We supply finishing shops with tumbling bowls, which discharge finished workpieces mixed with their media.
We need a vibratory screen that stands beside a bowl and separates the two.

1. Volume: 60 machines a year.
2. Infeed: the bowl's spout is 420 mm wide. Its underside is curved to a 600 mm radius, with the lowest point 550 mm above the floor.
3. Outfeed: workpieces leave at the end opposite the bowl, into bins 380 mm high. Media and compound water leave at one long side, into a tub 170 mm high.
4. Load: media up to 15 mm; workpieces at least 30 mm in every direction and up to 60 mm high. Up to 35 kg arrives at once, and 1,000 kg an hour.
5. The operator must be able to hold workpieces back until they have shed their media, then release them, from either side of the machine and with no more than 80 N. The outlet must stay shut or open by itself while the machine runs.
6. The separating surface must change without tools, to suit other media.
7. Workpieces must not strike hard surfaces that could nick them.
8. Compound water reaches 35 °C in a 20 °C shop. Electrical parts on the machine: IP55 or better.
9. Supply: 400 V, three-phase, 50 Hz, from a four-pin 16 A IEC 60309 socket. An electrical fault in any part of the drive must stop the whole machine.
10. Floor space 2.0 m x 1.1 m and height 0.9 m, including handles as they move. It is moved on a single crane hook rated at 250 kg.
11. No more than 10% of the shaking force may reach the floor in steady running. For delicate workpieces the shaking must be adjustable down to 60%.

## Design

**A 170 mm height budget**

The spout is at 550 mm and the workpiece bin at 380 mm, so tray, deck and chute share 170 mm. A sloping deck with a circular shake is the simplest screen, but 10 degrees over a 1,280 mm deck costs 226 mm. The deck therefore lies level, and the shaking itself must carry the load forward.

The media have the same problem. A pan steep enough to run by itself, say 25 degrees, drops 247 mm across the 530 mm box. Starting under the deck's ribs at 429 mm, it ends at 182 mm, with no height left for a spout over the 170 mm tub. So the pan falls only 1.5 degrees toward the outlet, for the water, and shaking moves the media to a sloping bank that turns them out sideways.

**A straight throw from two motors**

One unbalance motor shakes in a circle. Two that turn in opposite directions cancel each other sideways and leave a straight line. I mount one on each side wall with its shaft tilted 40 degrees, so the throw rises at 50 degrees toward the discharge.

Each bought motor gives 2,000 N at 1,460 rpm. On about 150 kg of sprung mass, 4,000 / 150 = 27 m/s², or 2.7 g. The stroke is 27 / 153² = 1.15 mm each way. The upright part is 2.7 x cos 40 = 2.1 g, enough to make the load hop. Turning the setting weights by 0 to 120 degrees gives 100 to 50% of the force.

**Springs that keep the shake off the floor**

Rubber blocks that sag 3 mm would let the box bounce at 9.1 Hz and pass 1 / ((24.3/9.1)² - 1) = 16% to the floor. Four coil springs of 8 mm wire, 70 mm outside, sag 13 mm. That gives 4.4 Hz and about 3%.

On a crane, springs alone would leave the base behind. An M10 rod through each leaves 13 mm of play sideways and 10 mm upward. When the machine is hoisted, the rods carry the base.

**Where the motors pull on thin walls**

Each side wall is one 3 mm sheet, folded inward at a waist whose upper shelf carries the deck. A motor's axis stands 97 mm outside the wall, so it bends the wall with 2,000 x 0.097 = 194 N m. A 210 mm strip of 3 mm sheet that takes half of this would see over 300 N/mm², beyond the yield of S235.

A 42.4 x 6 mm tube therefore runs through both walls and is welded into both motor seats. Taking the whole moment, it sees 194,000 / 5,500 = 35 N/mm². That reverses 24 times a second, a range of 70 N/mm²; whether the tube's welds endure it has to be worked out before release. With its lining it leaves 70 to 82 mm over the pan, at least three times the 22 mm holes above.

**A deck that comes out by hand**

The deck is 10 mm UHMW-PE, 514 x 1,280 mm, with 459 holes of 22 mm: wider than the media, narrower than the workpieces. Perforated steel would be stiffer but would nick them.

Plastic alone would sag about 7 mm under 40 kg, far more than the stroke. Ten stainless angle ribs underneath, at most 155 mm apart, cure that. Each web alone sags 0.08 mm under its 40 N share. The ribs end in shoes that lie on the ledges with the deck.

Ten star knobs press side strips onto the deck through polyurethane cushions. One turn past contact squeezes a cushion 1.5 mm, which I estimate at 1.3 kN, to be tested. At 0.2 mm per metre and kelvin the deck grows 3.8 mm in 35 °C water. It has 5 mm at the rear.

**A gate that stays where it is put**

A folded steel gate hangs across the discharge, with a lever at each end. Painted steel would nick the workpieces that it holds back, so 4 mm of polyurethane covers its face and wraps its lip. Behind the lip it is trimmed flush with the steel, which leaves 4 mm to the deck's edge. A spring plunger locks it at 0, 45 and 90 degrees, 75 mm from the pivot. Three disc springs press two laminate rings on the near pivot with 1,490 N. At a friction of 0.25 and a mean radius of 10.9 mm they hold 2 x 0.25 x 1,490 x 0.0109 = 8 N m, or 49 N at a grip 165 mm out.

**Making 60 a year**

This volume repays no press tools or moulds. Box and base are mostly laser cut, folded and welded, which asks for flat blanks and simple bends. The motor seats are faced after welding, so that the feet bear evenly and the motors lie parallel.

Tray, trough, chutes and gate get 4 mm of polyurethane, but 2 mm behind the side strips. The waists would trap a casting core, so it is sprayed into the welded box, and onto the gate as well. The deck is routed. Only the levers need a pattern, for sand casting.

Motors, starter, overload relays, knobs, feet, plunger, bushes and disc springs are bought.

**Controls that do not shake**

The starter stands on a post on the base. Each motor has its own overload relay in a junction box behind the post. Both trip contacts lie in series with the starter's undervoltage release, so either stops both motors.

**Order of assembly**

1. Weld and paint the base; fit the feet.
2. Weld the box, machine the seats, spray the lining, paint all but the seats' faces.
3. Fit rods and upper seats, lower the box onto its springs, fit the buffers below, bolt on the post.
4. Slide in the ribbed deck; fit the lined gate, brake, latch and levers.
5. Fit strips, knobs and lifting bridge, then the motors.
6. Wire, test earth and trips, check that the motors turn opposite ways.

**Check against the brief**

1. *60 a year:* met, with one casting pattern and no moulds.
2. *Spout:* met. The lined tray is 466 mm wide inside, for a spout of 420 mm. 19 mm is free over the tray's lined back edge, 9 mm with the whole box level at its upper stop.
3. *Bin and tub:* met. The lips' undersides are at 432 and 202 mm. A full load at the discharge end and the run-up surge lower them by about 15 mm.
4. *Sorting and load:* sizes met, with 22 mm holes and 78 mm under the open gate; the deck is designed for 40 kg. Wedging and the 1,000 kg an hour are to be tested.
5. *Gate:* force met, at about 55 N with the gate's weight, to be tested with workpieces against it. Latched, it stays put, shut or open: 39 N m at 75 mm is 520 N, on a pin that bears 800 N. Release from either side is missed: the latch is on the far side only, and must be parked out there before the near lever works. Then only the 8 N m brake holds the shut gate, and a full load, estimated to hammer it with 39 N m, can push it open. A trigger on the near lever must draw the latch's pin too, by a cable; its way past the walls as the gate turns has to be worked out, and its pull tested against the 80 N.
6. *Change without tools:* met; knobs, latch, strips and deck are all worked by hand.
7. *No nicks:* met on tray, deck, chute and gate. The gate's lining reaches 76 mm above the deck, and the workpieces 60 mm. Whether those held back climb on each other is to be tested; if so, the gate's bare tube, 78 mm up, must be lined too.
8. *Water and sealing:* met; motors and starter are IP55, the junction box IP65. The plug, away from the machine, is IP44.
9. *Supply:* met, at 0.82 A. *Faults:* an overload or a lost phase stops both motors. Missed for a motor cord cut clean through without a short, which the relays do not see. The trip loop must also run out to each motor and back, through two more cores of its cord, so that such a cut opens it. Its joints have to be worked out: the junction box's rail has room for only one more terminal, and the motors' boards have no free stud.
10. *Size:* met, at 1.71 x 0.94 x 0.80 m, and 1.75 m long as the levers swing past level. *Mass:* 150 kg on the springs and about 30 kg below them make 180 kg; the lifting case is 1,800 N, or 183 kg. All are under 250 kg; it is to be weighed. The bridge sees about 60 N/mm² at its eye, a quarter of the yield of S235. The machine's centre of gravity lies about (150 x 690 + 30 x 590) / 180 = 673 mm behind the discharge wall. The eye stands over it, at 675 mm; 90 mm farther back, it would hang the machine about 16 degrees nose down. The third pair of knobs stands 80 mm ahead of the eye, clear of the bridge. That the machine hangs level is to be tested at that weighing.
11. *Floor and adjustment:* met, at about 3%, and down to 50%.

Besides the tube's welds, two weak spots remain. There is no emergency stop beyond the red button. A latching one within reach of each lever must open the trip loop. Where the near one stands has to be worked out, as that side has no post. The post's estimated sway, 26 to 27 Hz across the machine, lies close to the motors' 24.3 Hz. The throw does not drive that direction, but it must be measured, with any emergency stop that the post carries, whose weight brings the two closer. How much stiffer the post and its arm must be to keep them apart is still to be calculated, before any stop is mounted there.

I still have to draw three changes into the model below: the near lever's trigger, the longer trip loop and the emergency stops, with a stiffer post. It is not released without them: the last protects people, the first two the brief asks for.

design.py (build123d, millimetres) builds the pieces and their assembly, and ends with product, the parts list, where each made piece names the folder of its shop programs. Its other words: bodies: what moves as one, the first standing still; joins: how the copies of a body hold; joints: a tree, each at 0 in the pose drawn; after: joints that move first; holds_by: the pair that keeps a setting, or hand, or load; stops: copies that meet at the end of a range; springs: their two ends; order: each copy with the way it comes from, and how far; show: about six seconds of the product at work; comes_out: pulls right out; in_place: wound, tied or threaded where it sits; carries: the load of its use; yearly: how many are made in a year; spec: the ratings, loads, sizes and flows of such a product; turn: leaves its place by turning; drives: what moves each axis; tools: tool points with their payload; harnesses: wires and cables with their ends, holds and runs, cut to length. Part 1 of 5:

FILE: design.py
"""Linear vibratory screen that parts workpieces from tumbling media.

x runs across the machine, y from the discharge wall to the feed end, z up from the floor.
The near side (-x) has the media outlet, the far side (+x) the starter.
"""
import functools
import math

from build123d import *


def sin(degrees):
    return math.sin(math.radians(degrees))


def cos(degrees):
    return math.cos(math.radians(degrees))


def tan(degrees):
    return math.tan(math.radians(degrees))


NEAR, FAR = SIDES = (-1, 1)

# Stock
SHEET, BEND = 3, 3  # sheet of the box, and its inner bend radius
BASE_SHEET, BASE_BEND = 4, 4
PLATE = 6
CHAMFER, SPIGOT_PLAY = 0.5, 0.2  # on turned edges; of a welded boss in its cut hole
LINING, WRAP, COVE = 4, 2, 8  # sprayed polyurethane: on the faces, round the free edges, and its radius over the weld beads
CLEAR = {4: 4.5, 5: 5.5, 6: 6.6, 8: 9, 10: 11, 12: 13}  # clearance holes
PITCH = {4: 0.7, 5: 0.8, 6: 1, 8: 1.25, 10: 1.5, 12: 1.75, 20: 1.5}
WELD_NUT = {8: (14, 6.5), 10: (17, 8)}  # DIN 929: across flats, height
WELD_NUT_HOLE, WELD_NUT_COLLAR, WELD_NUT_PLAY = {8: 10.5, 10: 12.5}, {8: 0.9, 10: 1.15}, 0.1  # its collar centres it in the sheet
NUT = {4: (7, 3.2), 5: (8, 4.7), 6: (10, 5.2), 8: (13, 6.8), 10: (16, 8.4)}  # ISO 4032
WASHER = {8: (8.4, 16, 1.6), 12: (13, 24, 2.5)}  # ISO 7089: bore, outside, thickness
WIDE_WASHER = (10.5, 30, 2.5)  # ISO 7093, M10
LOCK_WASHER = {8: (8.1, 14.8, 2), 12: (12.2, 21.1, 2.5)}  # DIN 127 B
PILLAR_R = 5  # round the screws of electrical boxes
SEAL_WIDTH, SEAL_INSET, SEAL_SQUEEZE, GROOVE_WIDTH, GROOVE_DEPTH = 1.1, 1.5, 0.35, 1.7, 1.4  # in the rims of electrical boxes

# Box
BOX_X, BOX_LENGTH, BOX_LOW, BOX_TOP = 268, 1300, 210, 588
INNER_X = BOX_X - SHEET
LINED_X = INNER_X - LINING
WAIST_X, WAIST_LOW, WAIST_TOP = 245, 325, 450  # the inward fold that carries the deck
WAIST_INNER_X = WAIST_X - SHEET
TOP_FLANGE, LIP, LIP_START, LOW_FLANGE = 45, 18, 50, 25
PAN_Z, PAN_FALL = 272, 1.5  # underside at the media chute, toward which it falls so that water and rolling media run off
PAN_TOP = PAN_Z + SHEET
PAN_RIB_HEIGHT, PAN_RIB_YS = 30, (460, 720)  # keep the pan from drumming; the second backs the pads of the motor seats
DRAIN_D, DRAIN_AT = 10, (-235, 15)  # at the low end of the dry corner under the deflector
HAND_HOLES = {(50, 48): (380, 50), (150, 270): (160, 100)}  # middle and size; through them that corner is painted and hosed out
RIM_WIDTH, RIM_HEIGHT, RIM_WALL, RIM_Z = 20, 30, 2, 567
RIM_FROM, RIM_TO = 78, 1296
CROSS_TUBE_D, CROSS_TUBE_WALL, TUBE_HOLE_D = 42.4, 6, 42.8  # and its hole in wall, doubler and seat
TUBE_Z = (WAIST_LOW + WAIST_TOP) / 2
VENT_D = 5  # lets the air out of hollows while they are welded
DECK_BAR_HEIGHT, DECK_BAR_THICK = 12, 20  # along the discharge wall, under the sill and the deck's front edge

# Parts chute
CHUTE_REACH, CHUTE_SLOPE, CHEEK_NOSE_Z, CHEEK_RADIUS = 113, 12, 505, 30
CHUTE_ROOT_Z = WAIST_TOP + SHEET + BEND
SILL_Z = 461  # keeps the deck from creeping forward

# Media outlet
OUTLET_FROM, OUTLET_TO, OUTLET_TOP = 20, 210, 346
SPOUT_KNEE_X, SPOUT_X, SPOUT_SLOPE = 270, 351, 40
SPOUT_PEAK_X, SPOUT_PEAK_Z, SPOUT_BACK_Z, SPOUT_NOSE_Z, SPOUT_RADIUS = 262, 403, 396, 292, 40
DEFLECTOR_ANGLE, DEFLECTOR_SLOPE, DEFLECTOR_TOP = 40, 45, 448
DEFLECTOR_SLOT, DEFLECTOR_SLOT_Z = 22, 420  # for the webs of the deck's first two ribs

# Feed tray
TRAY_X, TRAY_FROM, TRAY_TO, TRAY_Z, TRAY_SLOPE = 240, 1278, 1566, 473, 4
SCOOP_END_Z, SCOOP_LOW_Z = 578, 529
WING_ROOT_Z, WING_ANGLE, WING_ROOT, WING_LENGTH, WING_TAPER, WING_RADIUS = 596, 38, 10, 145, (14, 22), 18
GUSSET_X, GUSSET_REACH, GUSSET_TOE, GUSSET_SNIPE = 120, 200, 15, 12  # under the tray

# Deck and its clamps
DECK_THICK, DECK_FROM, DECK_CORNER = 10, 11, 3
DECK_PLAY = 4  # at each side, for the welded box, its coat and warm water
DECK_WIDTH = 2 * (LINED_X - DECK_PLAY)
GROWTH = 5  # room for the polyethylene to lengthen in warm water
DECK_TO = BOX_LENGTH - LINING - GROWTH
DECK_Z = WAIST_TOP + SHEET + LINING
DECK_TOP = DECK_Z + DECK_THICK
DECK_BAR_TOP = DECK_Z - LINING
HOLE_D, HOLE_PITCH, HOLES_ACROSS = 22, 33.5, 14
ROW_PITCH, FIRST_ROW_Y, ROWS, BLANK_ROWS = 30, 112, 39, (9, 19, 29)
HOLES_END_Y, HOLES_END_ANGLE = 161, 20  # the diagonal at which the holes end, behind the deflector's top edge
DECK_RIB_SHEET, DECK_RIB_DEPTH, RIB_SCALLOP_D = 2, 28, 24
RIB_REACH = 17.5  # from the middle of a rib's web to its flange's edge, which lies on the line of a row of holes
FIRST_RIB_Y, RIB_ROWS, TURNED_RIB_ROWS = 42, (1, 5, 9, 13, 19, 23, 29, 33, 39), (5, 13, 23, 33)  # a turned rib has its web behind the row
SHOE_THICK, SHOE_LENGTH, SHOE_CORNER, SHOE_POCKET_R = 3, 30, 6, 7
SHOE_X = WAIST_INNER_X - LINING - DECK_PLAY
RIB_END_X = SHOE_X - SHOE_THICK
RIB_SCREW_D, RIB_SCREW_LENGTH, RIB_SCREW_PILOT, RIB_SCREW_DEPTH, RIB_SCREW_SLOT = 3.5, 10, 2.5, 8.5, (6, 4)
RIB_SCREW_COUNT, RIB_SCREW_PITCH, RIB_SCREW_Y = 4, 3 * HOLE_PITCH, 10
STRIP_THICK, STRIP_HEIGHT, STRIP_FROM, STRIP_NOTCH, STRIP_NOTCH_RADIUS = 20, 90, 16, 32, 8
STRIP_TO = TRAY_FROM - GROWTH
BAR_THICK, BAR_SCREW_YS, BAR_SCREW_D, BAR_SCREW_LENGTH, BAR_SCREW_PILOT, POINT_SEAT_D = 5, (170, 490, 830, 1130), 4.2, 25, 3, 8
CUSHION, CUSHION_SQUEEZE, BAR_FLOAT = (13, 48, 10), PITCH[10], 1  # the spring under each knob, and the gap under the bar when it is set
CUSHION_POCKET, BAR_SPACER = (68, 16), (4.3, 6, 8)  # the spacer's bore, outside and length
CUSHION_SINK = CUSHION[2] - CUSHION_SQUEEZE - BAR_FLOAT
KNOB_X, KNOB_YS = 248, (95, 355, 595, 910, 1205)
KNOB_D, KNOB_HEIGHT, KNOB_HUB_D, KNOB_HUB_HEIGHT, KNOB_RIM_ZS, KNOB_CROWN = 55, 30, 20, 11, (14, 22), 45
KNOB_LOBES, KNOB_HOLLOW_R, KNOB_HOLLOW_DEPTH, KNOB_TIP_R, KNOB_EDGE = 6, 18, 4.5, 4, 3
KNOB_STUD, KNOB_POINT, KNOB_TURNS, KNOB_ANCHOR_D, KNOB_ANCHOR = 35, 3, 18, 12, 16
KNOB_GUSSET_PITCH, KNOB_GUSSET_PLAY = 80, 0.5
KNOB_SINK = KNOB_POINT - (10 - POINT_SEAT_D) / 2  # of the cone point into its seat
BAR_Z = DECK_TOP + STRIP_HEIGHT + BAR_FLOAT
KNOB_Z = BAR_Z + BAR_THICK - KNOB_SINK + KNOB_STUD

# Bridge
BRIDGE_Y, BRIDGE_LENGTH, BRIDGE_WIDTH, BRIDGE_CORNER, BRIDGE_BOLT_PITCH = 675, 526, 64, 12, 34  # over the machine's centre of gravity
WEB_LENGTH, WEB_END, WEB_PEAK, WEB_CROWN, EYE_D, EYE_Z = 472, 26, 58, 200, 18, 36

# Gate and levers
PIVOT_Y, PIVOT_Z, SHAFT_D, SHAFT_PLAY = 21, 559, 16, 0.04
GATE_WIDTH, GATE_DROP, GATE_RETURN, GATE_CORNER, GATE_OPEN = 516, 89, 3, 4, 101.4
GATE_LIP, GATE_LINED_FROM, GATE_WRAPPED_FROM = 6, 16, 80  # polyurethane below the steel; where it starts below the axis, behind and in front
GATE_OVERTRAVEL = 2.4  # the latch alone locates the shut gate: unlatched, its lip swings on 4 mm to the deck's edge
GATE_HUB_D, GATE_HUB_LENGTH, GATE_TUBE_WALL, PIN_D, PIN_LENGTH, PIN_NOTCH = 28, 30, 2, 5, 26, 8
BRAKE_RING = (16.25, 27.5, 3)  # bore, outside, thickness
GATE_HUB_X = LINED_X - BRAKE_RING[2] - GATE_HUB_LENGTH / 2
GATE_TUBE_X = GATE_HUB_X - GATE_HUB_LENGTH / 2
BOSS_D, BOSS_COLLAR_D, BOSS_COLLAR = 28, 34, 4
BUSH_D, BUSH_LENGTH, BUSH_OVERSIZE = 18, 10, 0.08  # ISO 3547
DISC_D, DISC_BORE, DISC_THICK, DISCS, DISC_STACK, FRICTION_THICK = 31.5, 16.3, 1.25, 3, 5, 2  # DIN 2093 B 31.5 in series, 6.45 high when free
BOSS_X = BOX_X + BOSS_COLLAR
DISC_X = BOSS_X + BRAKE_RING[2] + FRICTION_THICK
LEVER_X = DISC_X + DISC_STACK
LEVER_THICK, LEVER_EYE_D, LEVER_KNEE, LEVER_BEND, LEVER_SPLAY, LEVER_DROOP = 12, 34, 22, 28, 30, 35
EYE_OVAL, BLADE_OVALS = (32, 11), ((27, 11), (20.5, 11.5), (16, 13))  # wide, thick: in the eye, and evenly from the knee toward the grip
GRIP_FROM, GRIP_LENGTH, GRIP_NECK_D, GRIP_D, GRIP_EDGE = 111, 75, 16, 24, 7
SQUARE, SHAFT_THREAD, SHAFT_TAP_DEPTH, SHAFT_DRILL_DEPTH = 12, 6, 16, 19  # DIN 79
SHAFT_SHORT = {NEAR: 0, FAR: 0.5}  # of the lever's face: the near screw seats on its shaft, the far one on lever and latch arm
SHAFT_LENGTH = {side: LEVER_X + LEVER_THICK - SHAFT_SHORT[side] - GATE_TUBE_X for side in SIDES}
END_WASHER = (6.4, 17, 3)  # DIN 7349
FLANGE_HOLE_D, FLANGE_HOLE_AT = 8, (257, 27)  # in the far wall only

# Latch of the gate, outside the far wall
LATCH_R, LATCH_TURN, LATCH_SETTINGS = 75, 100, (0, 45, 90)  # the pin's radius, its angle from the lever, and the openings at which it drops in
LATCH_ARM_THICK, LATCH_TIP_D, LATCH_PLATE_THICK, LATCH_PLATE_WIDTH, LATCH_SLOT, LATCH_DEPTH = 8, 30, 4, 24, (11, 8.3), 3.5
PLUNGER_D, PLUNGER_PITCH, PLUNGER_THREAD, PLUNGER_PIN, PLUNGER_TRAVEL = 16, 1.5, 26, 8, 8
PLUNGER_HEXAGON, PLUNGER_NUT, PLUNGER_KNOB_D, PLUNGER_NECK_D, PLUNGER_KNOB_HEIGHT, PLUNGER_PLAY = (19, 8), (24, 8), 31, 19, 29, 0.06
LATCH_ARM_X = LEVER_X - LATCH_ARM_THICK
SQUARE_FROM = LATCH_ARM_X - GATE_TUBE_X
PLUNGER_X = BOX_X + LATCH_PLATE_THICK - LATCH_DEPTH + PLUNGER_TRAVEL + PLUNGER_THREAD

# Motor seats
MOTOR_Y, MOTOR_Z, MOTOR_TILT = 745, 378, 40
SEAT_LENGTH, SEAT_WIDTH, SEAT_CORNER = 210, 165, 2
SEAT_THICK, SEAT_RIB = 14, 10  # the hollow behind the plate clears the bolts
SEAT_BACK_X = BOX_X + SEAT_RIB
SEAT_X = SEAT_BACK_X + SEAT_THICK
DOUBLER_LENGTH = 290
SEAT_PAD_LOW, SEAT_PAD_TOP, SEAT_PAD_YS, SEAT_PAD_CORNER, BOLT_ROOM_D = 230, 333, (685, 760), 20, 18  # under a seat's lower corner
TUBE_SHORT, TUBE_BEVEL = 1, 12  # the cross tube's end below a seat's face, and the depth of the weld groove round it
TUBE_X, TUBE_RISE = SEAT_X - TUBE_SHORT, (TUBE_Z - MOTOR_Z) / cos(MOTOR_TILT)
MOTOR_BOLTS = (90, 125)

# Unbalance motor, about the middle of its shaft: x along the shaft, z away from the seat
AXIS_HEIGHT, MOTOR_LENGTH, MOTOR_WIDTH, MOTOR_FOOT, MOTOR_FOOT_CORNER, FOOT_WEB, SPOT_FACE_D = 73, 320, 156, 24, 14, (140, 20, 4), 26
BARREL_R, HOUSING_END, END_FLANGE, END_FLANGE_R, BLEND = 53, 66, 8, 66, 4
MOTOR_RIBS, MOTOR_RIB, RIB_EDGE = ((22, 72), (62, 69)), 7, 2.5  # each rib: its x, and how far it reaches out on the foot
RIB_KNEE_R, RIB_SHOULDER, RIB_END = 10, (63, 28, 40), (30, 58)
COVER_R, COVER_TIP_R, COVER_EDGE, COVER_WALL, COVER_FLANGE, COVER_SCREW_R, EAR_R = 65, 61, 13, 2.5, 13, 70, 7
COVER_DISH_R, COVER_DISH, EAR_BLEND = 34, 1, 8
TERMINAL_X, TERMINAL_BOX, TERMINAL_CORNER, TERMINAL_TOP = -8, (92, 70), 7, 97
LID_THICK, LID_EDGE, LID_SCREWS, LID_WELL_D, LID_WELL, RATING_PLATE = 9, 2.5, (78, 56), 8, 4, (66, 56, 0.5)
TERMINAL_FLOOR, TERMINAL_WALL, TERMINAL_TAP_DEPTH, MOTOR_GLAND_Z, TAILS_X, TAILS_D = 54, 6, 12, 72, -38, 6
BOARD, BOARD_Y, STUD_PITCH, STUD_HEIGHT, LUG_THICK, MOTOR_EARTH = (44, 28, 12), -14, 15, 10, 0.8, (31, -14)
BOARD_TOP = TERMINAL_FLOOR + BOARD[2]
LUG_Z = BOARD_TOP + NUT[4][1]
STATOR_R, STATOR_BORE_R, STACK, AIR_GAP, WINDING_END = 45, 25, 50, 0.3, 43
SLOTS, SLOT_R, SLOT_SIZE, SLOT_MOUTH, WINDING_RS, WINDING_EDGE = 24, 32, (11, 4), 1.6, (26, 41), 6
SHOULDER_R, CAGE_BARS, CAGE_R, CAGE_BAR_D, CAGE_RING = 13, 18, 21, 4.5, 6
BEARING_X, BEARING_BORE, BEARING_D, BEARING_WIDTH, BEARING_LANDS, END_FLOAT = 50, 20, 52, 15, (30.2, 41.8), 0.4  # 6304-2RS
BALLS, BALL_D, BALL_PLAY, BALL_CAGE, BEARING_SEAL = 7, 9.5, 0.1, (3.5, 2), 1.2
BALL_X, BALL_R = BEARING_X + BEARING_WIDTH / 2, (BEARING_BORE + BEARING_D) / 4
SHIELD_R, SHIELD_BORE_R, SHIELD_FLANGE_R, SHIELD_FLANGE, SHIELD_SCREW_R, SHIELD_SCREW_HEAD = 46, 22, 60.5, 3, 55, 9
WEIGHT_R, WEIGHT_THICK, WEIGHT_HUB_R, FIXED_WEIGHT_X, SETTING_WEIGHT_X = 52, 33, 18, 70, 103.5  # 21 kg mm each
LUG_REACH, LUG_HALF, CLAMP_Y, SLIT = 29, 13, -19, 2
KEY_WIDTH, KEY_LENGTH, KEY_FLOOR = 6, 25, 6.5  # DIN 6885
CIRCLIP_X, CIRCLIP_THICK, CIRCLIP_GROOVE_D, ROTOR_END = SETTING_WEIGHT_X + WEIGHT_THICK, 1.2, 19, 141  # DIN 471

# Base and springs
BASE_X, BASE_LENGTH, BASE_Y, BASE_LOW, BASE_TOP = 272, 1184, 650, 15, 105
BASE_FLANGE, FOOT_FLANGE, FOOT_CORNER = 35, 44, 15
FOOT_X, FOOT_Y = 292, 608
FOOT_D, FOOT_PAD, FOOT_SOLE, FOOT_FLATS, FOOT_HEIGHT, FOOT_FLOOR, FOOT_STUD = 30, 3, 5, 17, 14, 6, 70
FOOT_RING_BORE, FOOT_RING_D, FOOT_RING_HEIGHT = 19, 24, 3  # anchors the pad in the foot
NAMEPLATE, NAMEPLATE_Y = (450, 72, 1), 640
WEB_Z = (BASE_LOW + BASE_TOP) / 2
SPRING_D, SPRING_WIRE, SPRING_COILS, SPRING_FITTED, SPRING_FREE = 70, 8, 6, 130, 143
SPRING_PLATE, SPRING_INSET, SPRING_PLATE_CORNER = 125, 80, 40
PAD_D, PAD_THICK, CONE_PLAY, CONE_FROM, CONE_TO, CONE_TIP_D = 78, 6, 1, 14, 24, 46  # the seat at each end of a spring
CONE_D = SPRING_D - 2 * SPRING_WIRE - CONE_PLAY
SPRING_X = BASE_X - BASE_SHEET - BASE_BEND - SPRING_INSET
SPRING_Y = BASE_LENGTH / 2 - BASE_SHEET - BASE_BEND - SPRING_INSET
SPRING_PLATE_Z = BASE_TOP - BASE_SHEET
SPRING_LOW = SPRING_PLATE_Z + PAD_THICK
SPRING_TOP = SPRING_LOW + SPRING_FITTED
BEAM_Z = SPRING_TOP + PAD_THICK
BEAM_WIDTH = 100
ROD_LENGTH, ROD_TOP, ROD_PASSAGE_D, SEAT_SPIGOT_D, SEAT_SPIGOT = 210, 258, 36, 44, 5  # an M10 rod down through each spring and its plate
LIFT, BUFFER_D, BUFFER_THICK = 10, 60, 5  # the box rises so far before the buffers on the rods meet the plates
BUFFER_Z = SPRING_PLATE_Z - PLATE - LIFT - BUFFER_THICK
TIE_D, TIE_WALL = 60.3, 2  # a pipe across the base, behind the post
CORD_PIPE_D, CORD_PIPE_Y, CORD_PIPE_Z, CROSSING_TIE_PITCH = 26.9, 620, 78, 135  # another, along which the near motor's cord is tied
STROKE, SURGE = 1.2, 8  # each way: running, and on the way through resonance

# Post and electrics
POST, POST_WALL, POST_X, POST_Y = 30, 2, 345, 348
COLUMN, COLUMN_TOP = 50, 480  # the post's stout lower part keeps its sway above the motors' speed
POST_FOOT, POST_BOLTS = (124, 70, 8), (90, 44)
DESK, DESK_Y, DESK_Z, DESK_TILT, DESK_SCREWS = (122, 160, 16), 336, 711, 35, (60, 98)
STARTER, STARTER_BASE, STARTER_FACE, STARTER_FACE_Y, STARTER_HEIGHT, CASE_WALL = (80, 130), 28, (76, 102), 6, 74, 3
CASE_SCREW_Y, CASE_LUG, CASE_WELL_D, CASE_WELL_FLOOR, CASE_RIM, CASE_TAP_DEPTH = 50, 6, 8, 4, 6, 10.5
LABEL_FIELD = (60, 30, 0.6)  # sunk into the cover's lower end
BEZEL, BEZEL_WINDOW, BUTTON, BUTTON_X, BUTTON_TRAVEL = (70, 32, 3), (46, 18, 4), (16, 12), 11, 3
BUTTON_GUIDE, BUTTON_PLAY, BUTTON_COLLAR, MEMBRANE, MEMBRANE_FLANGE, MEMBRANE_SQUEEZE = 10, 0.3, (19, 15, 2), 1, 3, 0.2
BREAKER, BREAKER_Y, BREAKER_SHOULDER, POLE_PITCH, SCREW_WELL_D, SCREW_WELL = (45, 60, 57), 6, 26, 14, 4.5, 4
LOOP_TERMINAL_Z = 50  # in the breaker's lower end, for the stop loop
DIN_RAIL, DIN_HAT, DIN_SHEET, DIN_BEND = (66, 35, 7.5), 27, 1, 0.8  # EN 60715
TIE_BRIDGE, TIE_TUNNEL, TIE_BRIDGE_AT = (4, 9, 5), (5, 2.5), (-30, 32)  # for a cable tie, beside the breaker
STARTER_GLAND_X, STARTER_GLAND_Z, CORD_TIE_TOP, CORD_TIE_PITCH = 16, 15, 565, 145
GLAND_D, GLAND_THREAD, GLAND_FLATS, GLAND_HEIGHT, CORD_D = 20, 8, 24, 24, 9.2  # EN 62444, M20 x 1.5
GLAND_HEXAGONS, BLANK_HEIGHT = ((0, 5), (7, 10)), 12  # body and cap nut: from, high
JUNCTION, JUNCTION_X, JUNCTION_Z = (200, 150, 92), 304, 380  # behind the column, with its dials 0.4 m above the floor and its terminals 0.35 (EN 60204-1)
JUNCTION_BRACKET = (160, 60, 30)  # the leg behind the box, the leg on the column, and their height
BRACKET_Y = POST_Y + COLUMN / 2
JUNCTION_Y = BRACKET_Y + BASE_SHEET + BASE_BEND + JUNCTION[1] / 2
JUNCTION_SCREWS, JUNCTION_LID_SCREWS = (144, 138), (166, 138)
JUNCTION_PILLAR_R, JUNCTION_RAIL, RAIL_RISE, FEED_GLAND_Z, BLOCK_PITCH = 7.5, 140, 12, 52, 6.2
BLOCK_TIERS, BLOCK_ENTRY, BLOCK_SCREW = ((22, 25), (11, 41)), 8, 5  # half length and top of each tier; wire below the top, screw from the face
RELAY_WIDTH, RELAY_TIERS, RELAY_FACE, RELAY_DIAL = 45, ((44, 36), (32, 62)), (40, 84), (14, 2)  # the motor's poles below, the trip contact above
RELAY_FLAG, DIAL_RISE = (5, 10, 1), 11  # the flag that shows a trip lies as far below the face's middle as the dial above it
RELAY_Y = (5 * BLOCK_PITCH + RELAY_WIDTH) / 2
CLIP_FROM, CLIP_PITCH, CLIP_Z, CLIP_WIDTH, CLIP_WALL, CLIP_REACH = 550, 140, 72, 12, 1.5, 13
CLIP_YS = [CLIP_FROM + k * CLIP_PITCH for k in range(2)]
SKIRT_CLIP_Y, SKIRT_CLIP_Z = 835, 238
EARTH_Y, EARTH_Z, EARTH_WASHER = JUNCTION_Y, 78, (6.4, 11, 1.4)  # serrated, DIN 6798 A
EARTH_GLAND_D, EARTH_GLAND_FLATS, EARTH_WIRE_D = 12, 16, 4.2  # EN 62444, M12 x 1.5
PLUG_D, PLUG_LENGTH, PLUG_TAIL, PLUG_AT = 56, 130, ((12, 0), (15, 22), (28, 45)), (392, 680)  # IEC 60309, 16 A
SHROUD_D, SHROUD_WALL, SHROUD_DEPTH, PLUG_KEY_D, PLUG_PIN_CIRCLE, PHASE_PIN_D, EARTH_PIN_D, PLUG_PIN_ROOT = 49, 2.5, 37, 6, 21.5, 5, 7, 20

UP = (Align.CENTER, Align.CENTER, Align.MIN)
DOWN = (Align.CENTER, Align.CENTER, Align.MAX)
ALONG_X, ALONG_Y, ALONG_Z = (1, 0, 0), (0, 1, 0), (0, 0, 1)
CUT = Mode.SUBTRACT


# Sketch helpers

def outline(plane, corners):
    """A face on the plane through corners (u, v), or (u, v, radius) where they are rounded."""
    points = [Vector(c[0], c[1]) for c in corners]
    turns = []
    for k, (here, corner) in enumerate(zip(points, corners)):
        if len(corner) == 2:
            turns.append([here])
            continue
        back, on = ((points[j % len(points)] - here).normalized() for j in (k - 1, k + 1))
        half, radius = back.get_angle(on) / 2, corner[2]
        crown = here + (back + on).normalized() * (radius / sin(half) - radius)
        turns.append([here + back * (radius / tan(half)), crown, here + on * (radius / tan(half))])
    rim = []
    for turn, following in zip(turns, turns[1:] + turns[:1]):
        if len(turn) == 3:
            rim.append(Edge.make_three_point_arc(*turn))
        rim.append(Edge.make_line(turn[-1], following[0]))
    shape = Face(Wire(rim))
    return plane * (shape if shape.normal_at().Z > 0 else -shape)


def folded(path, thick=SHEET, radius=BEND):
    """The corners of a folded sheet's section. The path follows one face, with the metal on its left."""
    points = [Vector(*p) for p in path]
    lefts = [Vector(a.Y - b.Y, b.X - a.X).normalized() for a, b in zip(points, points[1:])]
    this, other = [], []
    for p, before, after in zip(points, lefts[:1] + lefts, lefts + lefts[-1:]):
        q, turn = p + (before + after) * (thick / (1 + before.dot(after))), before.cross(after).Z
        bent = abs(turn) > 1e-9
        this.append((p.X, p.Y, radius + thick * (turn > 0)) if bent else (p.X, p.Y))
        other.append((q.X, q.Y, radius + thick * (turn < 0)) if bent else (q.X, q.Y))
    return this + other[::-1]


def both_halves(corners):
    """Corners of the right half, followed by their mirror image."""
    return corners + [(-c[0], *c[1:]) for c in corners[::-1]]


def at_x(x):
    return Plane.YZ.offset(x)


def at_y(y):
    return Plane.XZ.offset(-y)


def at_z(z):
    return Plane.XY.offset(z)


def block(xs, ys, zs):
    """A box between two values on each axis."""
    return Solid.make_box(*(abs(b - a) for a, b in (xs, ys, zs)), Plane((min(xs), min(ys), min(zs))))


def grid(pitches):
    """The four corners of a bolt pattern."""
    return [(i * pitches[0] / 2, j * pitches[1] / 2) for i in SIDES for j in SIDES]


def ring(bore, outside, height):
    with BuildPart() as part:
        Cylinder(outside / 2, height, align=UP)
        Hole(bore / 2)
    return part.part


def rounded(size, corner):
    with BuildSketch() as plan:
        RectangleRounded(*size[:2], corner)
    return plan.sketch


def rim_band(plan, width, proud=0):
    """A band that runs round just inside the plan of a box, whose rim lies at z = 0: a seal's groove or, standing proud, the seal."""
    with BuildPart() as band:
        with BuildSketch(at_z(proud)):
            for inset, mode in ((SEAL_INSET - width / 2, Mode.ADD), (SEAL_INSET + width / 2, CUT)):
                offset(plan, -inset, mode=mode)
        extrude(amount=-GROOVE_DEPTH - proud)
    return band.part


def mirrored(piece):
    with BuildPart() as part:
        mirror(piece, about=Plane.YZ)
    return part.part


# Places

def placed(piece, places):
    return [place * piece for place in places]


def on_seat(side, x):
    """On a side wall at the motor's middle: x along the shaft, y downhill, z outward."""
    return Plane((side * x, MOTOR_Y, MOTOR_Z), (0, -side * cos(MOTOR_TILT), -side * sin(MOTOR_TILT)), (side, 0, 0)).location


def on_tube(x):
    """On the cross tube's axis, which crosses the motors' line of force; z toward the far side."""
    return on_seat(FAR, x) * Pos(0, -TUBE_RISE)


def on_pivot(side, x):
    """On the gate's axis: x along the lever, z outward."""
    return Plane((side * x, PIVOT_Y, PIVOT_Z), (0, -cos(LEVER_DROOP), -sin(LEVER_DROOP)), (side, 0, 0)).location


def on_hub(side):
    """In the middle of a hub of the gate: y down along its pin, z outward."""
    return Plane((side * GATE_HUB_X, PIVOT_Y, PIVOT_Z), (0, -side, 0), (side, 0, 0)).location


def on_latch(x):
    """On the axis of the latch's pin, z outward."""
    return on_pivot(FAR, x) * Pos(*latch_at(0))


def on_base(side, y, z=WEB_Z, out=0):
    """On the web of a side rail: y up, z outward."""
    return Plane((side * (BASE_X + out), y, z), (0, side, 0), (side, 0, 0)).location


def on_skirt(side):
    """On a side wall below the pan, where a motor's cord is clipped: x along the cord, y toward the feed, z outward."""
    return Plane((side * BOX_X, SKIRT_CLIP_Y, SKIRT_CLIP_Z), (0, 0, -side), (side, 0, 0)).location


def chute_z(y, depth=0):
    """Height of the parts chute, depth above its underside."""
    return CHUTE_ROOT_Z + y * tan(CHUTE_SLOPE) + depth / cos(CHUTE_SLOPE)


def pan_z(x, depth=0):
    """Height of the pan, depth above its underside."""
    return PAN_Z + (x + SPOUT_KNEE_X) * tan(PAN_FALL) + depth / cos(PAN_FALL)


def spout_z(reach, depth=0):
    """Height of the media chute at x = -reach, depth above its underside."""
    return PAN_Z - (reach - SPOUT_KNEE_X) * tan(SPOUT_SLOPE) + depth / cos(SPOUT_SLOPE)


def tray_z(y, depth=0):
    """Height of the tray's floor, depth above its underside."""
    return TRAY_Z + (y - TRAY_FROM) * tan(TRAY_SLOPE) + depth / cos(TRAY_SLOPE)


def on_deflector(z, x=None, y=None):
    """The point of the deflector's underside at the height z that has the given x or y, measured along its foot and downhill."""
    down = (PAN_TOP - z) / sin(DEFLECTOR_SLOPE)
    start = DEFLECTOR_PLANE.from_local_coords((0, down))
    return (x - start.X) / cos(DEFLECTOR_ANGLE) if y is None else (y - start.Y) / sin(DEFLECTOR_ANGLE), down


def latch_at(opening):
    """Where the latch's pin stands about the far pivot when the gate is so far open."""
    return LATCH_R * cos(LATCH_TURN - opening), LATCH_R * sin(LATCH_TURN - opening)


def deck_holes():
    """Staggered rows in four fields, blank ahead of the deflector."""
    holes = []
    for row in range(ROWS):
        count, y = HOLES_ACROSS - row % 2, FIRST_ROW_Y + row * ROW_PITCH
        xs = [(k - (count - 1) / 2) * HOLE_PITCH for k in range(count)]
        holes += [(x, y) for x in xs if row not in BLANK_ROWS and y > HOLES_END_Y + x * tan(HOLES_END_ANGLE)]
    return holes


KNOBS = [(side * KNOB_X, y) for side in SIDES for y in KNOB_YS]
KNOB_GUSSETS = [Pos(0, y + end * KNOB_GUSSET_PITCH / 2) * Rot(0, 0, 90 - 90 * side) for side in SIDES for y in KNOB_YS for end in SIDES]
BRIDGE_BOLTS = [(x, BRIDGE_Y + y) for x, y in grid((2 * KNOB_X, BRIDGE_BOLT_PITCH))]
FEET = [(x, BASE_Y + y) for x, y in grid((2 * FOOT_X, 2 * FOOT_Y))]
SPRINGS = [(x, BASE_Y + y) for x, y in grid((2 * SPRING_X, 2 * SPRING_Y))]
SPRING_SEATS = [Pos(x, y, BEAM_Z) * Rot(180, 0, 0) for x, y in SPRINGS]
PAN_PLANE = Plane(Pos(0, 0, pan_z(0)) * Rot(0, -PAN_FALL, 0))
DEFLECTOR_PLANE = Plane(Pos(-SPOUT_KNEE_X, OUTLET_FROM + SHEET, PAN_TOP) * Rot(0, 0, DEFLECTOR_ANGLE) * Rot(-DEFLECTOR_SLOPE, 0, 0))
CHEEK_PLACES = [Pos(0, OUTLET_FROM), Pos(0, OUTLET_TO - SHEET)]
DECK_BAR_PLACE = Pos(0, DECK_BAR_THICK / 2, DECK_BAR_TOP - DECK_BAR_HEIGHT / 2)
DECK_RIBS = [Pos(0, FIRST_RIB_Y),
             *(Pos(0, FIRST_ROW_Y + row * ROW_PITCH) * Rot(0, 0, 180 * (row in TURNED_RIB_ROWS)) * Pos(0, -RIB_REACH) for row in RIB_ROWS)]
RIB_SHOES = [rib * Rot(0, 0, turn) for rib in DECK_RIBS for turn in (0, 180)]
DEFLECTOR_SLOTS = [[rib.position.Y + end * DEFLECTOR_SLOT / 2 for end in SIDES] for rib in DECK_RIBS[:2]]
RIB_SCREWS = [Pos((k - (RIB_SCREW_COUNT - 1) / 2) * RIB_SCREW_PITCH, RIB_SCREW_Y) for k in range(RIB_SCREW_COUNT)]
RIM_PLACES = [Pos(side * BOX_X, (RIM_FROM + RIM_TO) / 2, RIM_Z) * Rot(0, 0, 90 - 90 * side) for side in SIDES]
RIM_ENDS = [Plane((RIM_WIDTH / 2, end * (RIM_TO - RIM_FROM - RIM_WIDTH) / 2, 0), ALONG_Z, (1, end, 0)).location for end in SIDES]
WING_PLANE = Plane((TRAY_X, 0, WING_ROOT_Z), (cos(WING_ANGLE), 0, sin(WING_ANGLE)), (-sin(WING_ANGLE), 0, cos(WING_ANGLE)))
MOTORS = [on_seat(side, SEAT_X + AXIS_HEIGHT) for side in SIDES]
TERMINAL_BOXES = [motor * Pos(TERMINAL_X, 0) for motor in MOTORS]
MOTOR_ENDS = [motor * Rot(0, turn, 0) for motor in MOTORS for turn in (0, 180)]
COVER_SCREWS = grid((2 * COVER_SCREW_R * cos(45),) * 2)
SHIELD_SCREWS = grid((2 * SHIELD_SCREW_R * cos(60), 2 * SHIELD_SCREW_R * sin(60)))
STUDS = [(k * STUD_PITCH, BOARD_Y - row * STUD_PITCH / 2) for row in SIDES for k in (-1, 0, 1)]  # U1, V1, W1, then the star point
DESK_PLACE = Pos(POST_X, DESK_Y, DESK_Z) * Rot(DESK_TILT, 0, 0)
CLIPS = [*((on_base(FAR, y, CLIP_Z), BASE_SHEET) for y in CLIP_YS), *((on_skirt(side), SHEET) for side in SIDES)]  # and the sheet under each
JUNCTION_PLACE = Plane((JUNCTION_X, JUNCTION_Y, JUNCTION_Z), ALONG_Z, ALONG_X).location  # x up, y toward the column, z outward
RAIL_PLACE = JUNCTION_PLACE * Pos(RAIL_RISE, 0)
BRACKET_PLACES = [Pos(JUNCTION_X, BRACKET_Y, JUNCTION_Z + end * JUNCTION_SCREWS[0] / 2) for end in SIDES]
# In the junction box's underside: the feed cord, the far motor's, the near motor's, and the earth wire
*CORD_ENTRIES, EARTH_ENTRY = [Pos(-JUNCTION[0] / 2, y, z) * Rot(0, -90, 0) for y, z in (
    (0, FEED_GLAND_Z), *((side * RELAY_Y, RELAY_TIERS[0][1] - BLOCK_ENTRY) for side in (FAR, NEAR)), (0, BLOCK_TIERS[0][1] - BLOCK_ENTRY))]
EARTH_PLACE = on_base(FAR, EARTH_Y, EARTH_Z)
EARTH_LUG_PLACE = EARTH_PLACE * Pos(0, 0, EARTH_WASHER[2])
EARTH_GLAND = JUNCTION_PLACE * EARTH_ENTRY
BLOCK_YS = [k * BLOCK_PITCH for k in (1, 0, -1, 2 * NEAR, 2 * FAR)]  # U, V, W, and an earth block on each side, which the rail joins
PLUG_PLACE = Pos(*PLUG_AT, PLUG_D / 2) * Rot(90, 0, 0)
PHASE_PIN_TURNS = [Rot(0, 0, turn) for turn in (90, 180, 270)]
GLANDS = [*(DESK_PLACE * Pos(side * STARTER_GLAND_X, -STARTER[1] / 2, STARTER_GLAND_Z) * Rot(90, 0, 0) for side in SIDES),
          *(JUNCTION_PLACE * entry for entry in CORD_ENTRIES),
          *(box * Pos(0, TERMINAL_BOX[1] / 2, MOTOR_GLAND_Z) * Rot(-90, 0, 0) for box in TERMINAL_BOXES)]


# Base, about its middle on the floor

def make_end_rail():
    web, sole = -BASE_LENGTH / 2, BASE_LOW + BASE_SHEET
    edge, ear, relief = web - FOOT_FLANGE, BASE_X + BASE_BEND, web - 2 * BASE_BEND
    with BuildPart() as rail:
        path = [(web + BASE_FLANGE, BASE_TOP), (web, BASE_TOP), (web, sole), (edge, sole)]
        extrude(outline(Plane.YZ, folded(path, BASE_SHEET, BASE_BEND)), BASE_X, both=True)
        ears = [(BASE_X + FOOT_FLANGE, edge, FOOT_CORNER), (BASE_X + FOOT_FLANGE, web + BASE_SHEET), (ear, web + BASE_SHEET), (ear, relief)]
        extrude(outline(at_z(BASE_LOW), both_halves(ears)), BASE_SHEET)
        with Locations([(side * FOOT_X, -FOOT_Y, sole) for side in SIDES]):
            Hole(WELD_NUT_HOLE[10] / 2)
    return rail.part


def side_rail(holes=()):
    """A Z rail on the +x side that fits between the end rails. holes: (y, z, diameter) in its web."""
    end, sole, tangent = BASE_LENGTH / 2 - BASE_SHEET, BASE_LOW + BASE_SHEET, SPRING_PLATE_Z - BASE_BEND
    notch = BASE_LENGTH / 2 - BASE_FLANGE
    with BuildPart() as rail:
        path = [(BASE_X + FOOT_FLANGE, sole), (BASE_X, sole), (BASE_X, BASE_TOP), (BASE_X - BASE_FLANGE, BASE_TOP)]
        extrude(outline(Plane.XZ, folded(path, BASE_SHEET, BASE_BEND)), end, both=True)
        for way in SIDES:
            add(block((0, BASE_X), (way * notch, way * end), (tangent, BASE_TOP)), mode=CUT)
            tip, relief = way * end, way * (notch + BASE_SHEET)
            tab = [(tip, WEB_Z), (tip, SPRING_PLATE_Z, BASE_BEND), (relief, SPRING_PLATE_Z), (relief, WEB_Z)]
            extrude(outline(at_x(BASE_X), tab), -BASE_SHEET)  # a relief parts it from the fold
        for y, z, d in holes:
            with Locations(at_x(BASE_X)), Locations((y, z)):
                Hole(d / 2, BASE_SHEET)
    return rail.part


FAR_RAIL_TAPS = [(EARTH_Y - BASE_Y, EARTH_Z, 6)]
BRACKET_TAPS = [(JUNCTION_Y - BRACKET_Y + end * JUNCTION_SCREWS[1] / 2, 0, 4) for end in SIDES]
FAR_RAIL_HOLES = [*((POST_Y - BASE_Y + y, WEB_Z + z, CLEAR[8]) for y, z in grid(POST_BOLTS)), *((y - BASE_Y, CLIP_Z + CLIP_REACH, CLEAR[5]) for y in CLIP_YS),
                  (POST_Y - BASE_Y, WEB_Z, VENT_D), (CORD_PIPE_Y - BASE_Y, CORD_PIPE_Z, VENT_D)]


def make_near_rail():
    return side_rail()


def make_far_rail():
    return side_rail(FAR_RAIL_HOLES + FAR_RAIL_TAPS)


def make_junction_bracket():
    """Two of these, welded to the column's rear face, carry the junction box."""
    length, foot, height = JUNCTION_BRACKET
    with BuildPart() as bracket:
        extrude(outline(Plane.XY, folded([(-BASE_SHEET, length), (-BASE_SHEET, 0), (foot, 0)], BASE_SHEET, BASE_BEND)), height / 2, both=True)
        for y, z, d in BRACKET_TAPS:
            with Locations(Plane.YZ), Locations((y, z)):
                Hole(d / 2, BASE_SHEET)
    return bracket.part


def cross_pipe(d):
    return ring(d - 2 * TIE_WALL, d, 2 * (BASE_X - BASE_SHEET))


def make_base_tie():
    """Steadies the rail behind the post."""
    return cross_pipe(TIE_D)


def make_cord_pipe():
    return cross_pipe(CORD_PIPE_D)


def make_spring_plate():
    out, back = SPRING_INSET, SPRING_INSET - SPRING_PLATE
    with BuildPart() as plate:
        extrude(outline(Plane.XY, [(out, out), (back, out), (back, back, SPRING_PLATE_CORNER), (out, back)]), -PLATE)
        Hole((SEAT_SPIGOT_D + 2 * SPIGOT_PLAY) / 2)
    return plate.part


def spring_seat(bore, spigot=0):
    """Centres the end coil and keeps it from fretting on the steel. The cone clears the coils that sway."""
    section = [(0, 0), (PAD_D / 2, 0), (PAD_D / 2, PAD_THICK), (CONE_D / 2, PAD_THICK), (CONE_D / 2, CONE_FROM), (CONE_TIP_D / 2, CONE_TO), (0, CONE_TO)]
    with BuildPart() as seat:
        revolve(outline(Plane.XZ, section), Axis.Z)
        chamfer(seat.edges().filter_by(GeomType.CIRCLE).group_by(SortBy.RADIUS)[-1], CHAMFER)
        if spigot:
            Cylinder(SEAT_SPIGOT_D / 2, spigot, align=DOWN)
            chamfer(seat.edges().sort_by(Axis.Z)[0], CHAMFER)
        Hole(bore / 2)
    return seat.part


def make_spring_seat():
    """The upper seat, which the tie rod's nut holds against the beam."""
    return spring_seat(CLEAR[10])


def make_lower_seat():
    """The spring keeps it in the plate's hole. The tie rod sways freely in its bore."""
    return spring_seat(ROD_PASSAGE_D, SEAT_SPIGOT)


def make_tie_rod():
    """Set in the beam's nut with thread locker. It touches nothing while the machine runs, and carries the base when the box is hoisted.
    For shipping, the buffer plate is screwed up tight and locked again."""
    with BuildPart() as rod:
        Cylinder(10 / 2, ROD_LENGTH, align=DOWN)
        chamfer(rod.edges().sort_by(Axis.Z)[0], 0.6)
    return rod.part


def make_buffer():
    return ring(CLEAR[10], BUFFER_D, BUFFER_THICK)


def make_buffer_plate():
    """Screws onto the tie rod by its weld nut, against which a lock nut is jammed."""
    return ring(WELD_NUT_HOLE[10], BUFFER_D, BASE_SHEET)


def make_spring():
    return ring(SPRING_D - 2 * SPRING_WIRE, SPRING_D, SPRING_FITTED)


def make_nameplate():
    with BuildPart() as plate:
        with BuildSketch():
            RectangleRounded(*NAMEPLATE[:2], 3)
        extrude(amount=NAMEPLATE[2])
    return plate.part


def make_foot_pad():
    """Keeps the machine from walking."""
    with BuildPart() as pad:
        Cylinder(FOOT_D / 2, FOOT_PAD, align=UP)
        with BuildSketch(at_z(FOOT_PAD)):
            Circle(FOOT_RING_D / 2)
            Circle(FOOT_RING_BORE / 2, mode=CUT)
        extrude(amount=FOOT_RING_HEIGHT)
    return pad.part


def make_foot_base():
    with BuildPart() as base:
        with Locations(at_z(FOOT_PAD)):
            Cylinder(FOOT_D / 2, FOOT_SOLE, align=UP)
        fillet(base.edges().sort_by(Axis.Z)[-1], 2)
        with BuildSketch(at_z(FOOT_PAD)):
            RegularPolygon(FOOT_FLATS / 2, 6, major_radius=False)
        extrude(amount=FOOT_HEIGHT - FOOT_PAD)
        with Locations((0, 0, FOOT_FLOOR)):
            Cylinder(10 / 2, FOOT_HEIGHT, align=UP, mode=CUT)
        add(make_foot_pad(), mode=CUT)
    return base.part


def make_foot_stud():
    with BuildPart() as stud:
        with Locations((0, 0, FOOT_FLOOR)):
            Cylinder(10 / 2, FOOT_HEIGHT + FOOT_STUD - FOOT_FLOOR, align=UP)
        chamfer(stud.edges().sort_by(Axis.Z)[-1], 0.9)
    return stud.part


# Box. Its single plates and linings share the origin of the welding jig: the floor under the middle of the discharge wall

def cheek_corners(grow=0):
    """The side of the parts chute; grow moves its free edges outward."""
    tip = -CHUTE_REACH - grow
    top = [(0, BOX_TOP), (-grow, BOX_TOP)] if grow else [(0, BOX_TOP - SHEET - BEND)]
    return [*top, (tip, CHEEK_NOSE_Z + grow, CHEEK_RADIUS), (tip, chute_z(tip)), (0, chute_z(0))]


@functools.cache
def side_wall():
    """What both walls have, on the +x side."""
    lip_x = BOX_X - TOP_FLANGE
    path = [(BOX_X - LOW_FLANGE, BOX_LOW), (BOX_X, BOX_LOW), (BOX_X, WAIST_LOW), (WAIST_X, WAIST_LOW), (WAIST_X, WAIST_TOP),
            (BOX_X, WAIST_TOP), (BOX_X, BOX_TOP), (lip_x, BOX_TOP), (lip_x, BOX_TOP - LIP)]
    with BuildPart() as wall:
        extrude(outline(Plane.XZ, folded(path)), BOX_LENGTH, ALONG_Y)
        extrude(outline(at_x(INNER_X), cheek_corners()), SHEET)
        add(block((0, lip_x + SHEET + BEND), (0, LIP_START), (BOX_TOP - LIP, BOX_TOP)), mode=CUT)  # room for the gate
        add(block((0, TRAY_X), (TRAY_FROM, BOX_LENGTH), (BOX_TOP - LIP, BOX_TOP)), mode=CUT)  # and for the tray
        with Locations([(KNOB_X, y, BOX_TOP) for y in KNOB_YS]):
            Hole(WELD_NUT_HOLE[10] / 2, SHEET)
        with Locations([(x, y, BOX_TOP) for x, y in BRIDGE_BOLTS if x > 0]):
            Hole(WELD_NUT_HOLE[8] / 2, SHEET)
        with Locations(on_pivot(FAR, BOX_X)):
            Hole(BOSS_D / 2, SHEET)
        with Locations(on_tube(WAIST_X)):
            Hole(TUBE_HOLE_D / 2, SHEET)
        with Locations(on_skirt(FAR)), Locations((0, CLIP_REACH)):
            Hole(CLEAR[5] / 2, SHEET)
    return wall.part


def make_far_wall():
    with BuildPart() as wall:
        add(side_wall())
        with Locations((*FLANGE_HOLE_AT, BOX_TOP)):
            Hole(FLANGE_HOLE_D / 2, SHEET)
    return wall.part


def make_near_wall():
    with BuildPart() as wall:
        mirror(side_wall(), about=Plane.YZ)
        add(block((-BOX_X, 0), (OUTLET_FROM, OUTLET_TO), (PAN_Z, OUTLET_TOP)), mode=CUT)
        # A relief along the short fold ahead of the outlet, welded shut
        add(block((-BOX_X, BEND - INNER_X), (0, OUTLET_FROM), (WAIST_LOW - SHEET - BEND, WAIST_LOW)), mode=CUT)
    return wall.part


def make_knob_gusset():
    """One on each side of a knob's nut, so that a hard-turned knob (2.5 kN) does not bend the flange up."""
    lip, low, top = BOX_X - TOP_FLANGE + SHEET + KNOB_GUSSET_PLAY, BOX_TOP - LIP, BOX_TOP - SHEET
    with BuildPart() as gusset:
        extrude(outline(Plane.XZ, [(lip, low), (INNER_X, low), (INNER_X, top, BEND + 1), (lip, top, BEND + 1)]), PLATE / 2, both=True)
    return gusset.part


def make_front_plate():
    """The discharge wall, folded over into the floor of the parts chute."""
    tip = 1 - CHUTE_REACH
    with BuildPart() as plate:
        extrude(outline(Plane.YZ, folded([(tip, chute_z(tip)), (-SHEET, chute_z(-SHEET)), (-SHEET, BOX_LOW)])), INNER_X, both=True)
        add(block((-BOX_X, BOX_X), (-SHEET, 0), (BOX_LOW, WAIST_TOP)))
        fillet(plate.edges().filter_by(Axis.Y).group_by(Axis.Z)[0], SHEET + BEND)
    return plate.part

def make_rear_plate():
    corners = [(BOX_X, BOX_LOW, SHEET + BEND), (BOX_X, BOX_TOP, SHEET + BEND), (TRAY_X, BOX_TOP), (TRAY_X, tray_z(BOX_LENGTH))]
    with BuildPart() as plate:
        extrude(outline(at_y(BOX_LENGTH), both_halves(corners)), SHEET, ALONG_Y)
    return plate.part


def make_pan():
    """The floor runs out through the wall as the bottom of the media chute, so that no seam lies across it."""
    tip, near = SPOUT_X - 2, SHEET * sin(PAN_FALL) - INNER_X
    with BuildPart() as pan:
        extrude(outline(Plane.XZ, folded([(near, pan_z(near)), (INNER_X, pan_z(INNER_X))])), BOX_LENGTH, ALONG_Y)
        tongue = folded([(-tip, spout_z(tip)), (-SPOUT_KNEE_X, PAN_Z), (0, pan_z(0))])
        extrude(outline(at_y(OUTLET_FROM + SHEET), tongue), OUTLET_TO - OUTLET_FROM - 2 * SHEET, ALONG_Y)
        with Locations(PAN_PLANE), Locations(DRAIN_AT):
            Hole(DRAIN_D / 2)
        with BuildSketch(PAN_PLANE):
            for middle, size in HAND_HOLES.items():
                with Locations(middle):
                    SlotOverall(*size)
        extrude(amount=SHEET, mode=CUT)
    return pan.part


def make_pan_rib():
    low = PAN_Z - PAN_RIB_HEIGHT
    with BuildPart() as rib:
        extrude(outline(Plane.XZ, [(-INNER_X, low), (INNER_X, low), (INNER_X, pan_z(INNER_X)), (-INNER_X, pan_z(-INNER_X))]), PLATE / 2, both=True)
    return rib.part


def spout_corners(inner_x, low, grow=0):
    """The side of the media chute, which reaches in to inner_x above the height low; grow moves its free edges outward."""
    tip = SPOUT_X + grow
    return [(-INNER_X, pan_z(-INNER_X)), (-INNER_X, low), (-inner_x, low), (-inner_x, OUTLET_TOP), (-WAIST_X, OUTLET_TOP), (-WAIST_X, SPOUT_BACK_Z + grow),
            (-SPOUT_PEAK_X - grow / 2, SPOUT_PEAK_Z + grow, 6), (-tip, SPOUT_NOSE_Z + grow / 2, SPOUT_RADIUS), (-tip, spout_z(tip)), (-SPOUT_KNEE_X, PAN_Z)]


def make_outlet_cheek():
    with BuildPart() as cheek:
        extrude(outline(Plane.XZ, spout_corners(WAIST_INNER_X, WAIST_LOW - SHEET)), SHEET, ALONG_Y)
    return cheek.part


def make_deflector():
    """A bank across the pan, whose foot runs right out to the knee of the media chute. Media that is thrown against it
    slides back down toward the outlet, so that friction cannot lock it: it follows the foot at 20 to 50 mm/s."""
    upper = DEFLECTOR_PLANE.z_dir * SHEET
    shelf, top, floor, notch = (z - upper.Z for z in (WAIST_LOW - SHEET, DEFLECTOR_TOP, DEFLECTOR_SLOT_Z, DECK_BAR_TOP - DECK_BAR_HEIGHT))
    near = -INNER_X - upper.X
    corner = DEFLECTOR_PLANE.intersect(Axis((near, 0, 0), ALONG_Z))
    slots = [corner for front, rear in DEFLECTOR_SLOTS[::-1]
             for corner in (on_deflector(top, y=rear), *((*on_deflector(floor, y=y), BEND) for y in (rear, front)), on_deflector(top, y=front))]
    corners = [*(on_deflector(pan_z(x, SHEET), x) for x in (near, INNER_X)), (*on_deflector(shelf, INNER_X), 2 * BEND), on_deflector(shelf, WAIST_INNER_X),
               on_deflector(top, WAIST_INNER_X), *slots, on_deflector(top, y=DECK_BAR_THICK), on_deflector(notch, y=DECK_BAR_THICK),
               on_deflector(notch, y=0), on_deflector(corner.Z, y=0)]
    with BuildPart() as deflector:
        extrude(outline(Plane.XY, corners), SHEET)
    return deflector.part


def make_spring_beam():
    """A level channel whose legs follow the pan."""
    half = BEAM_WIDTH / 2
    with BuildPart() as beam:
        extrude(outline(Plane.YZ, folded([(-half, WAIST_LOW), (-half, BEAM_Z), (half, BEAM_Z), (half, WAIST_LOW)])), INNER_X, both=True)
        split(bisect_by=PAN_PLANE, keep=Keep.BOTTOM)
        with Locations([(side * SPRING_X, 0, BEAM_Z) for side in SIDES]):
            Hole(WELD_NUT_HOLE[10] / 2)
    return beam.part


def make_cross_tube():
    """Runs through both seats, so that the motors' pull and overhang do not work the sheet of the walls.
    Lined, it leaves the media 70 or more over the pan, three times the deck's holes."""
    return ring(CROSS_TUBE_D - 2 * CROSS_TUBE_WALL, CROSS_TUBE_D, 2 * TUBE_X)


def make_deck_bar():
    with BuildPart() as bar:
        Box(2 * WAIST_INNER_X, DECK_BAR_THICK, DECK_BAR_HEIGHT)
    return bar.part


def make_rim_tube():
    with BuildPart() as tube:
        with BuildSketch(Plane.XZ), Locations((RIM_WIDTH / 2, 0)):
            RectangleRounded(RIM_WIDTH, RIM_HEIGHT, 2 * RIM_WALL)
            RectangleRounded(RIM_WIDTH - 2 * RIM_WALL, RIM_HEIGHT - 2 * RIM_WALL, RIM_WALL, mode=CUT)
        extrude(amount=(RIM_TO - RIM_FROM) / 2 + 1, both=True)
        for end in RIM_ENDS:
            split(bisect_by=Plane(end), keep=Keep.BOTTOM)
        with Locations((RIM_WIDTH / 2, 0, 0)):
            Cylinder(VENT_D / 2, RIM_HEIGHT, align=DOWN, mode=CUT)
    return tube.part


def make_rim_cap():
    with BuildPart() as cap:
        with BuildSketch():
            RectangleRounded(RIM_HEIGHT - 1, round(RIM_WIDTH / cos(45)) - 1, 2 * RIM_WALL)
        extrude(amount=RIM_WALL)
    return cap.part


def make_doubler():
    """A shallow channel that bridges the waist behind a motor seat. Its ends stop short of the wall, so that the hollow drains."""
    half, depth = DOUBLER_LENGTH / 2, BOX_X - WAIST_X
    with BuildPart() as doubler:
        extrude(outline(Plane.XY, folded([(BEND, -half), (depth, -half), (depth, half), (BEND, half)])), (WAIST_TOP - WAIST_LOW) / 2, both=True)
        with Locations(at_x(depth)), Locations((-TUBE_RISE * sin(MOTOR_TILT), 0)):
            Hole(TUBE_HOLE_D / 2)
    return doubler.part


def seat_rib(length):
    with BuildPart() as rib:
        Box(length, SEAT_RIB, SEAT_RIB, align=UP)
    return rib.part


def make_long_seat_rib():
    return seat_rib(SEAT_LENGTH)


def make_short_seat_rib():
    return seat_rib(SEAT_WIDTH - 2 * SEAT_RIB)
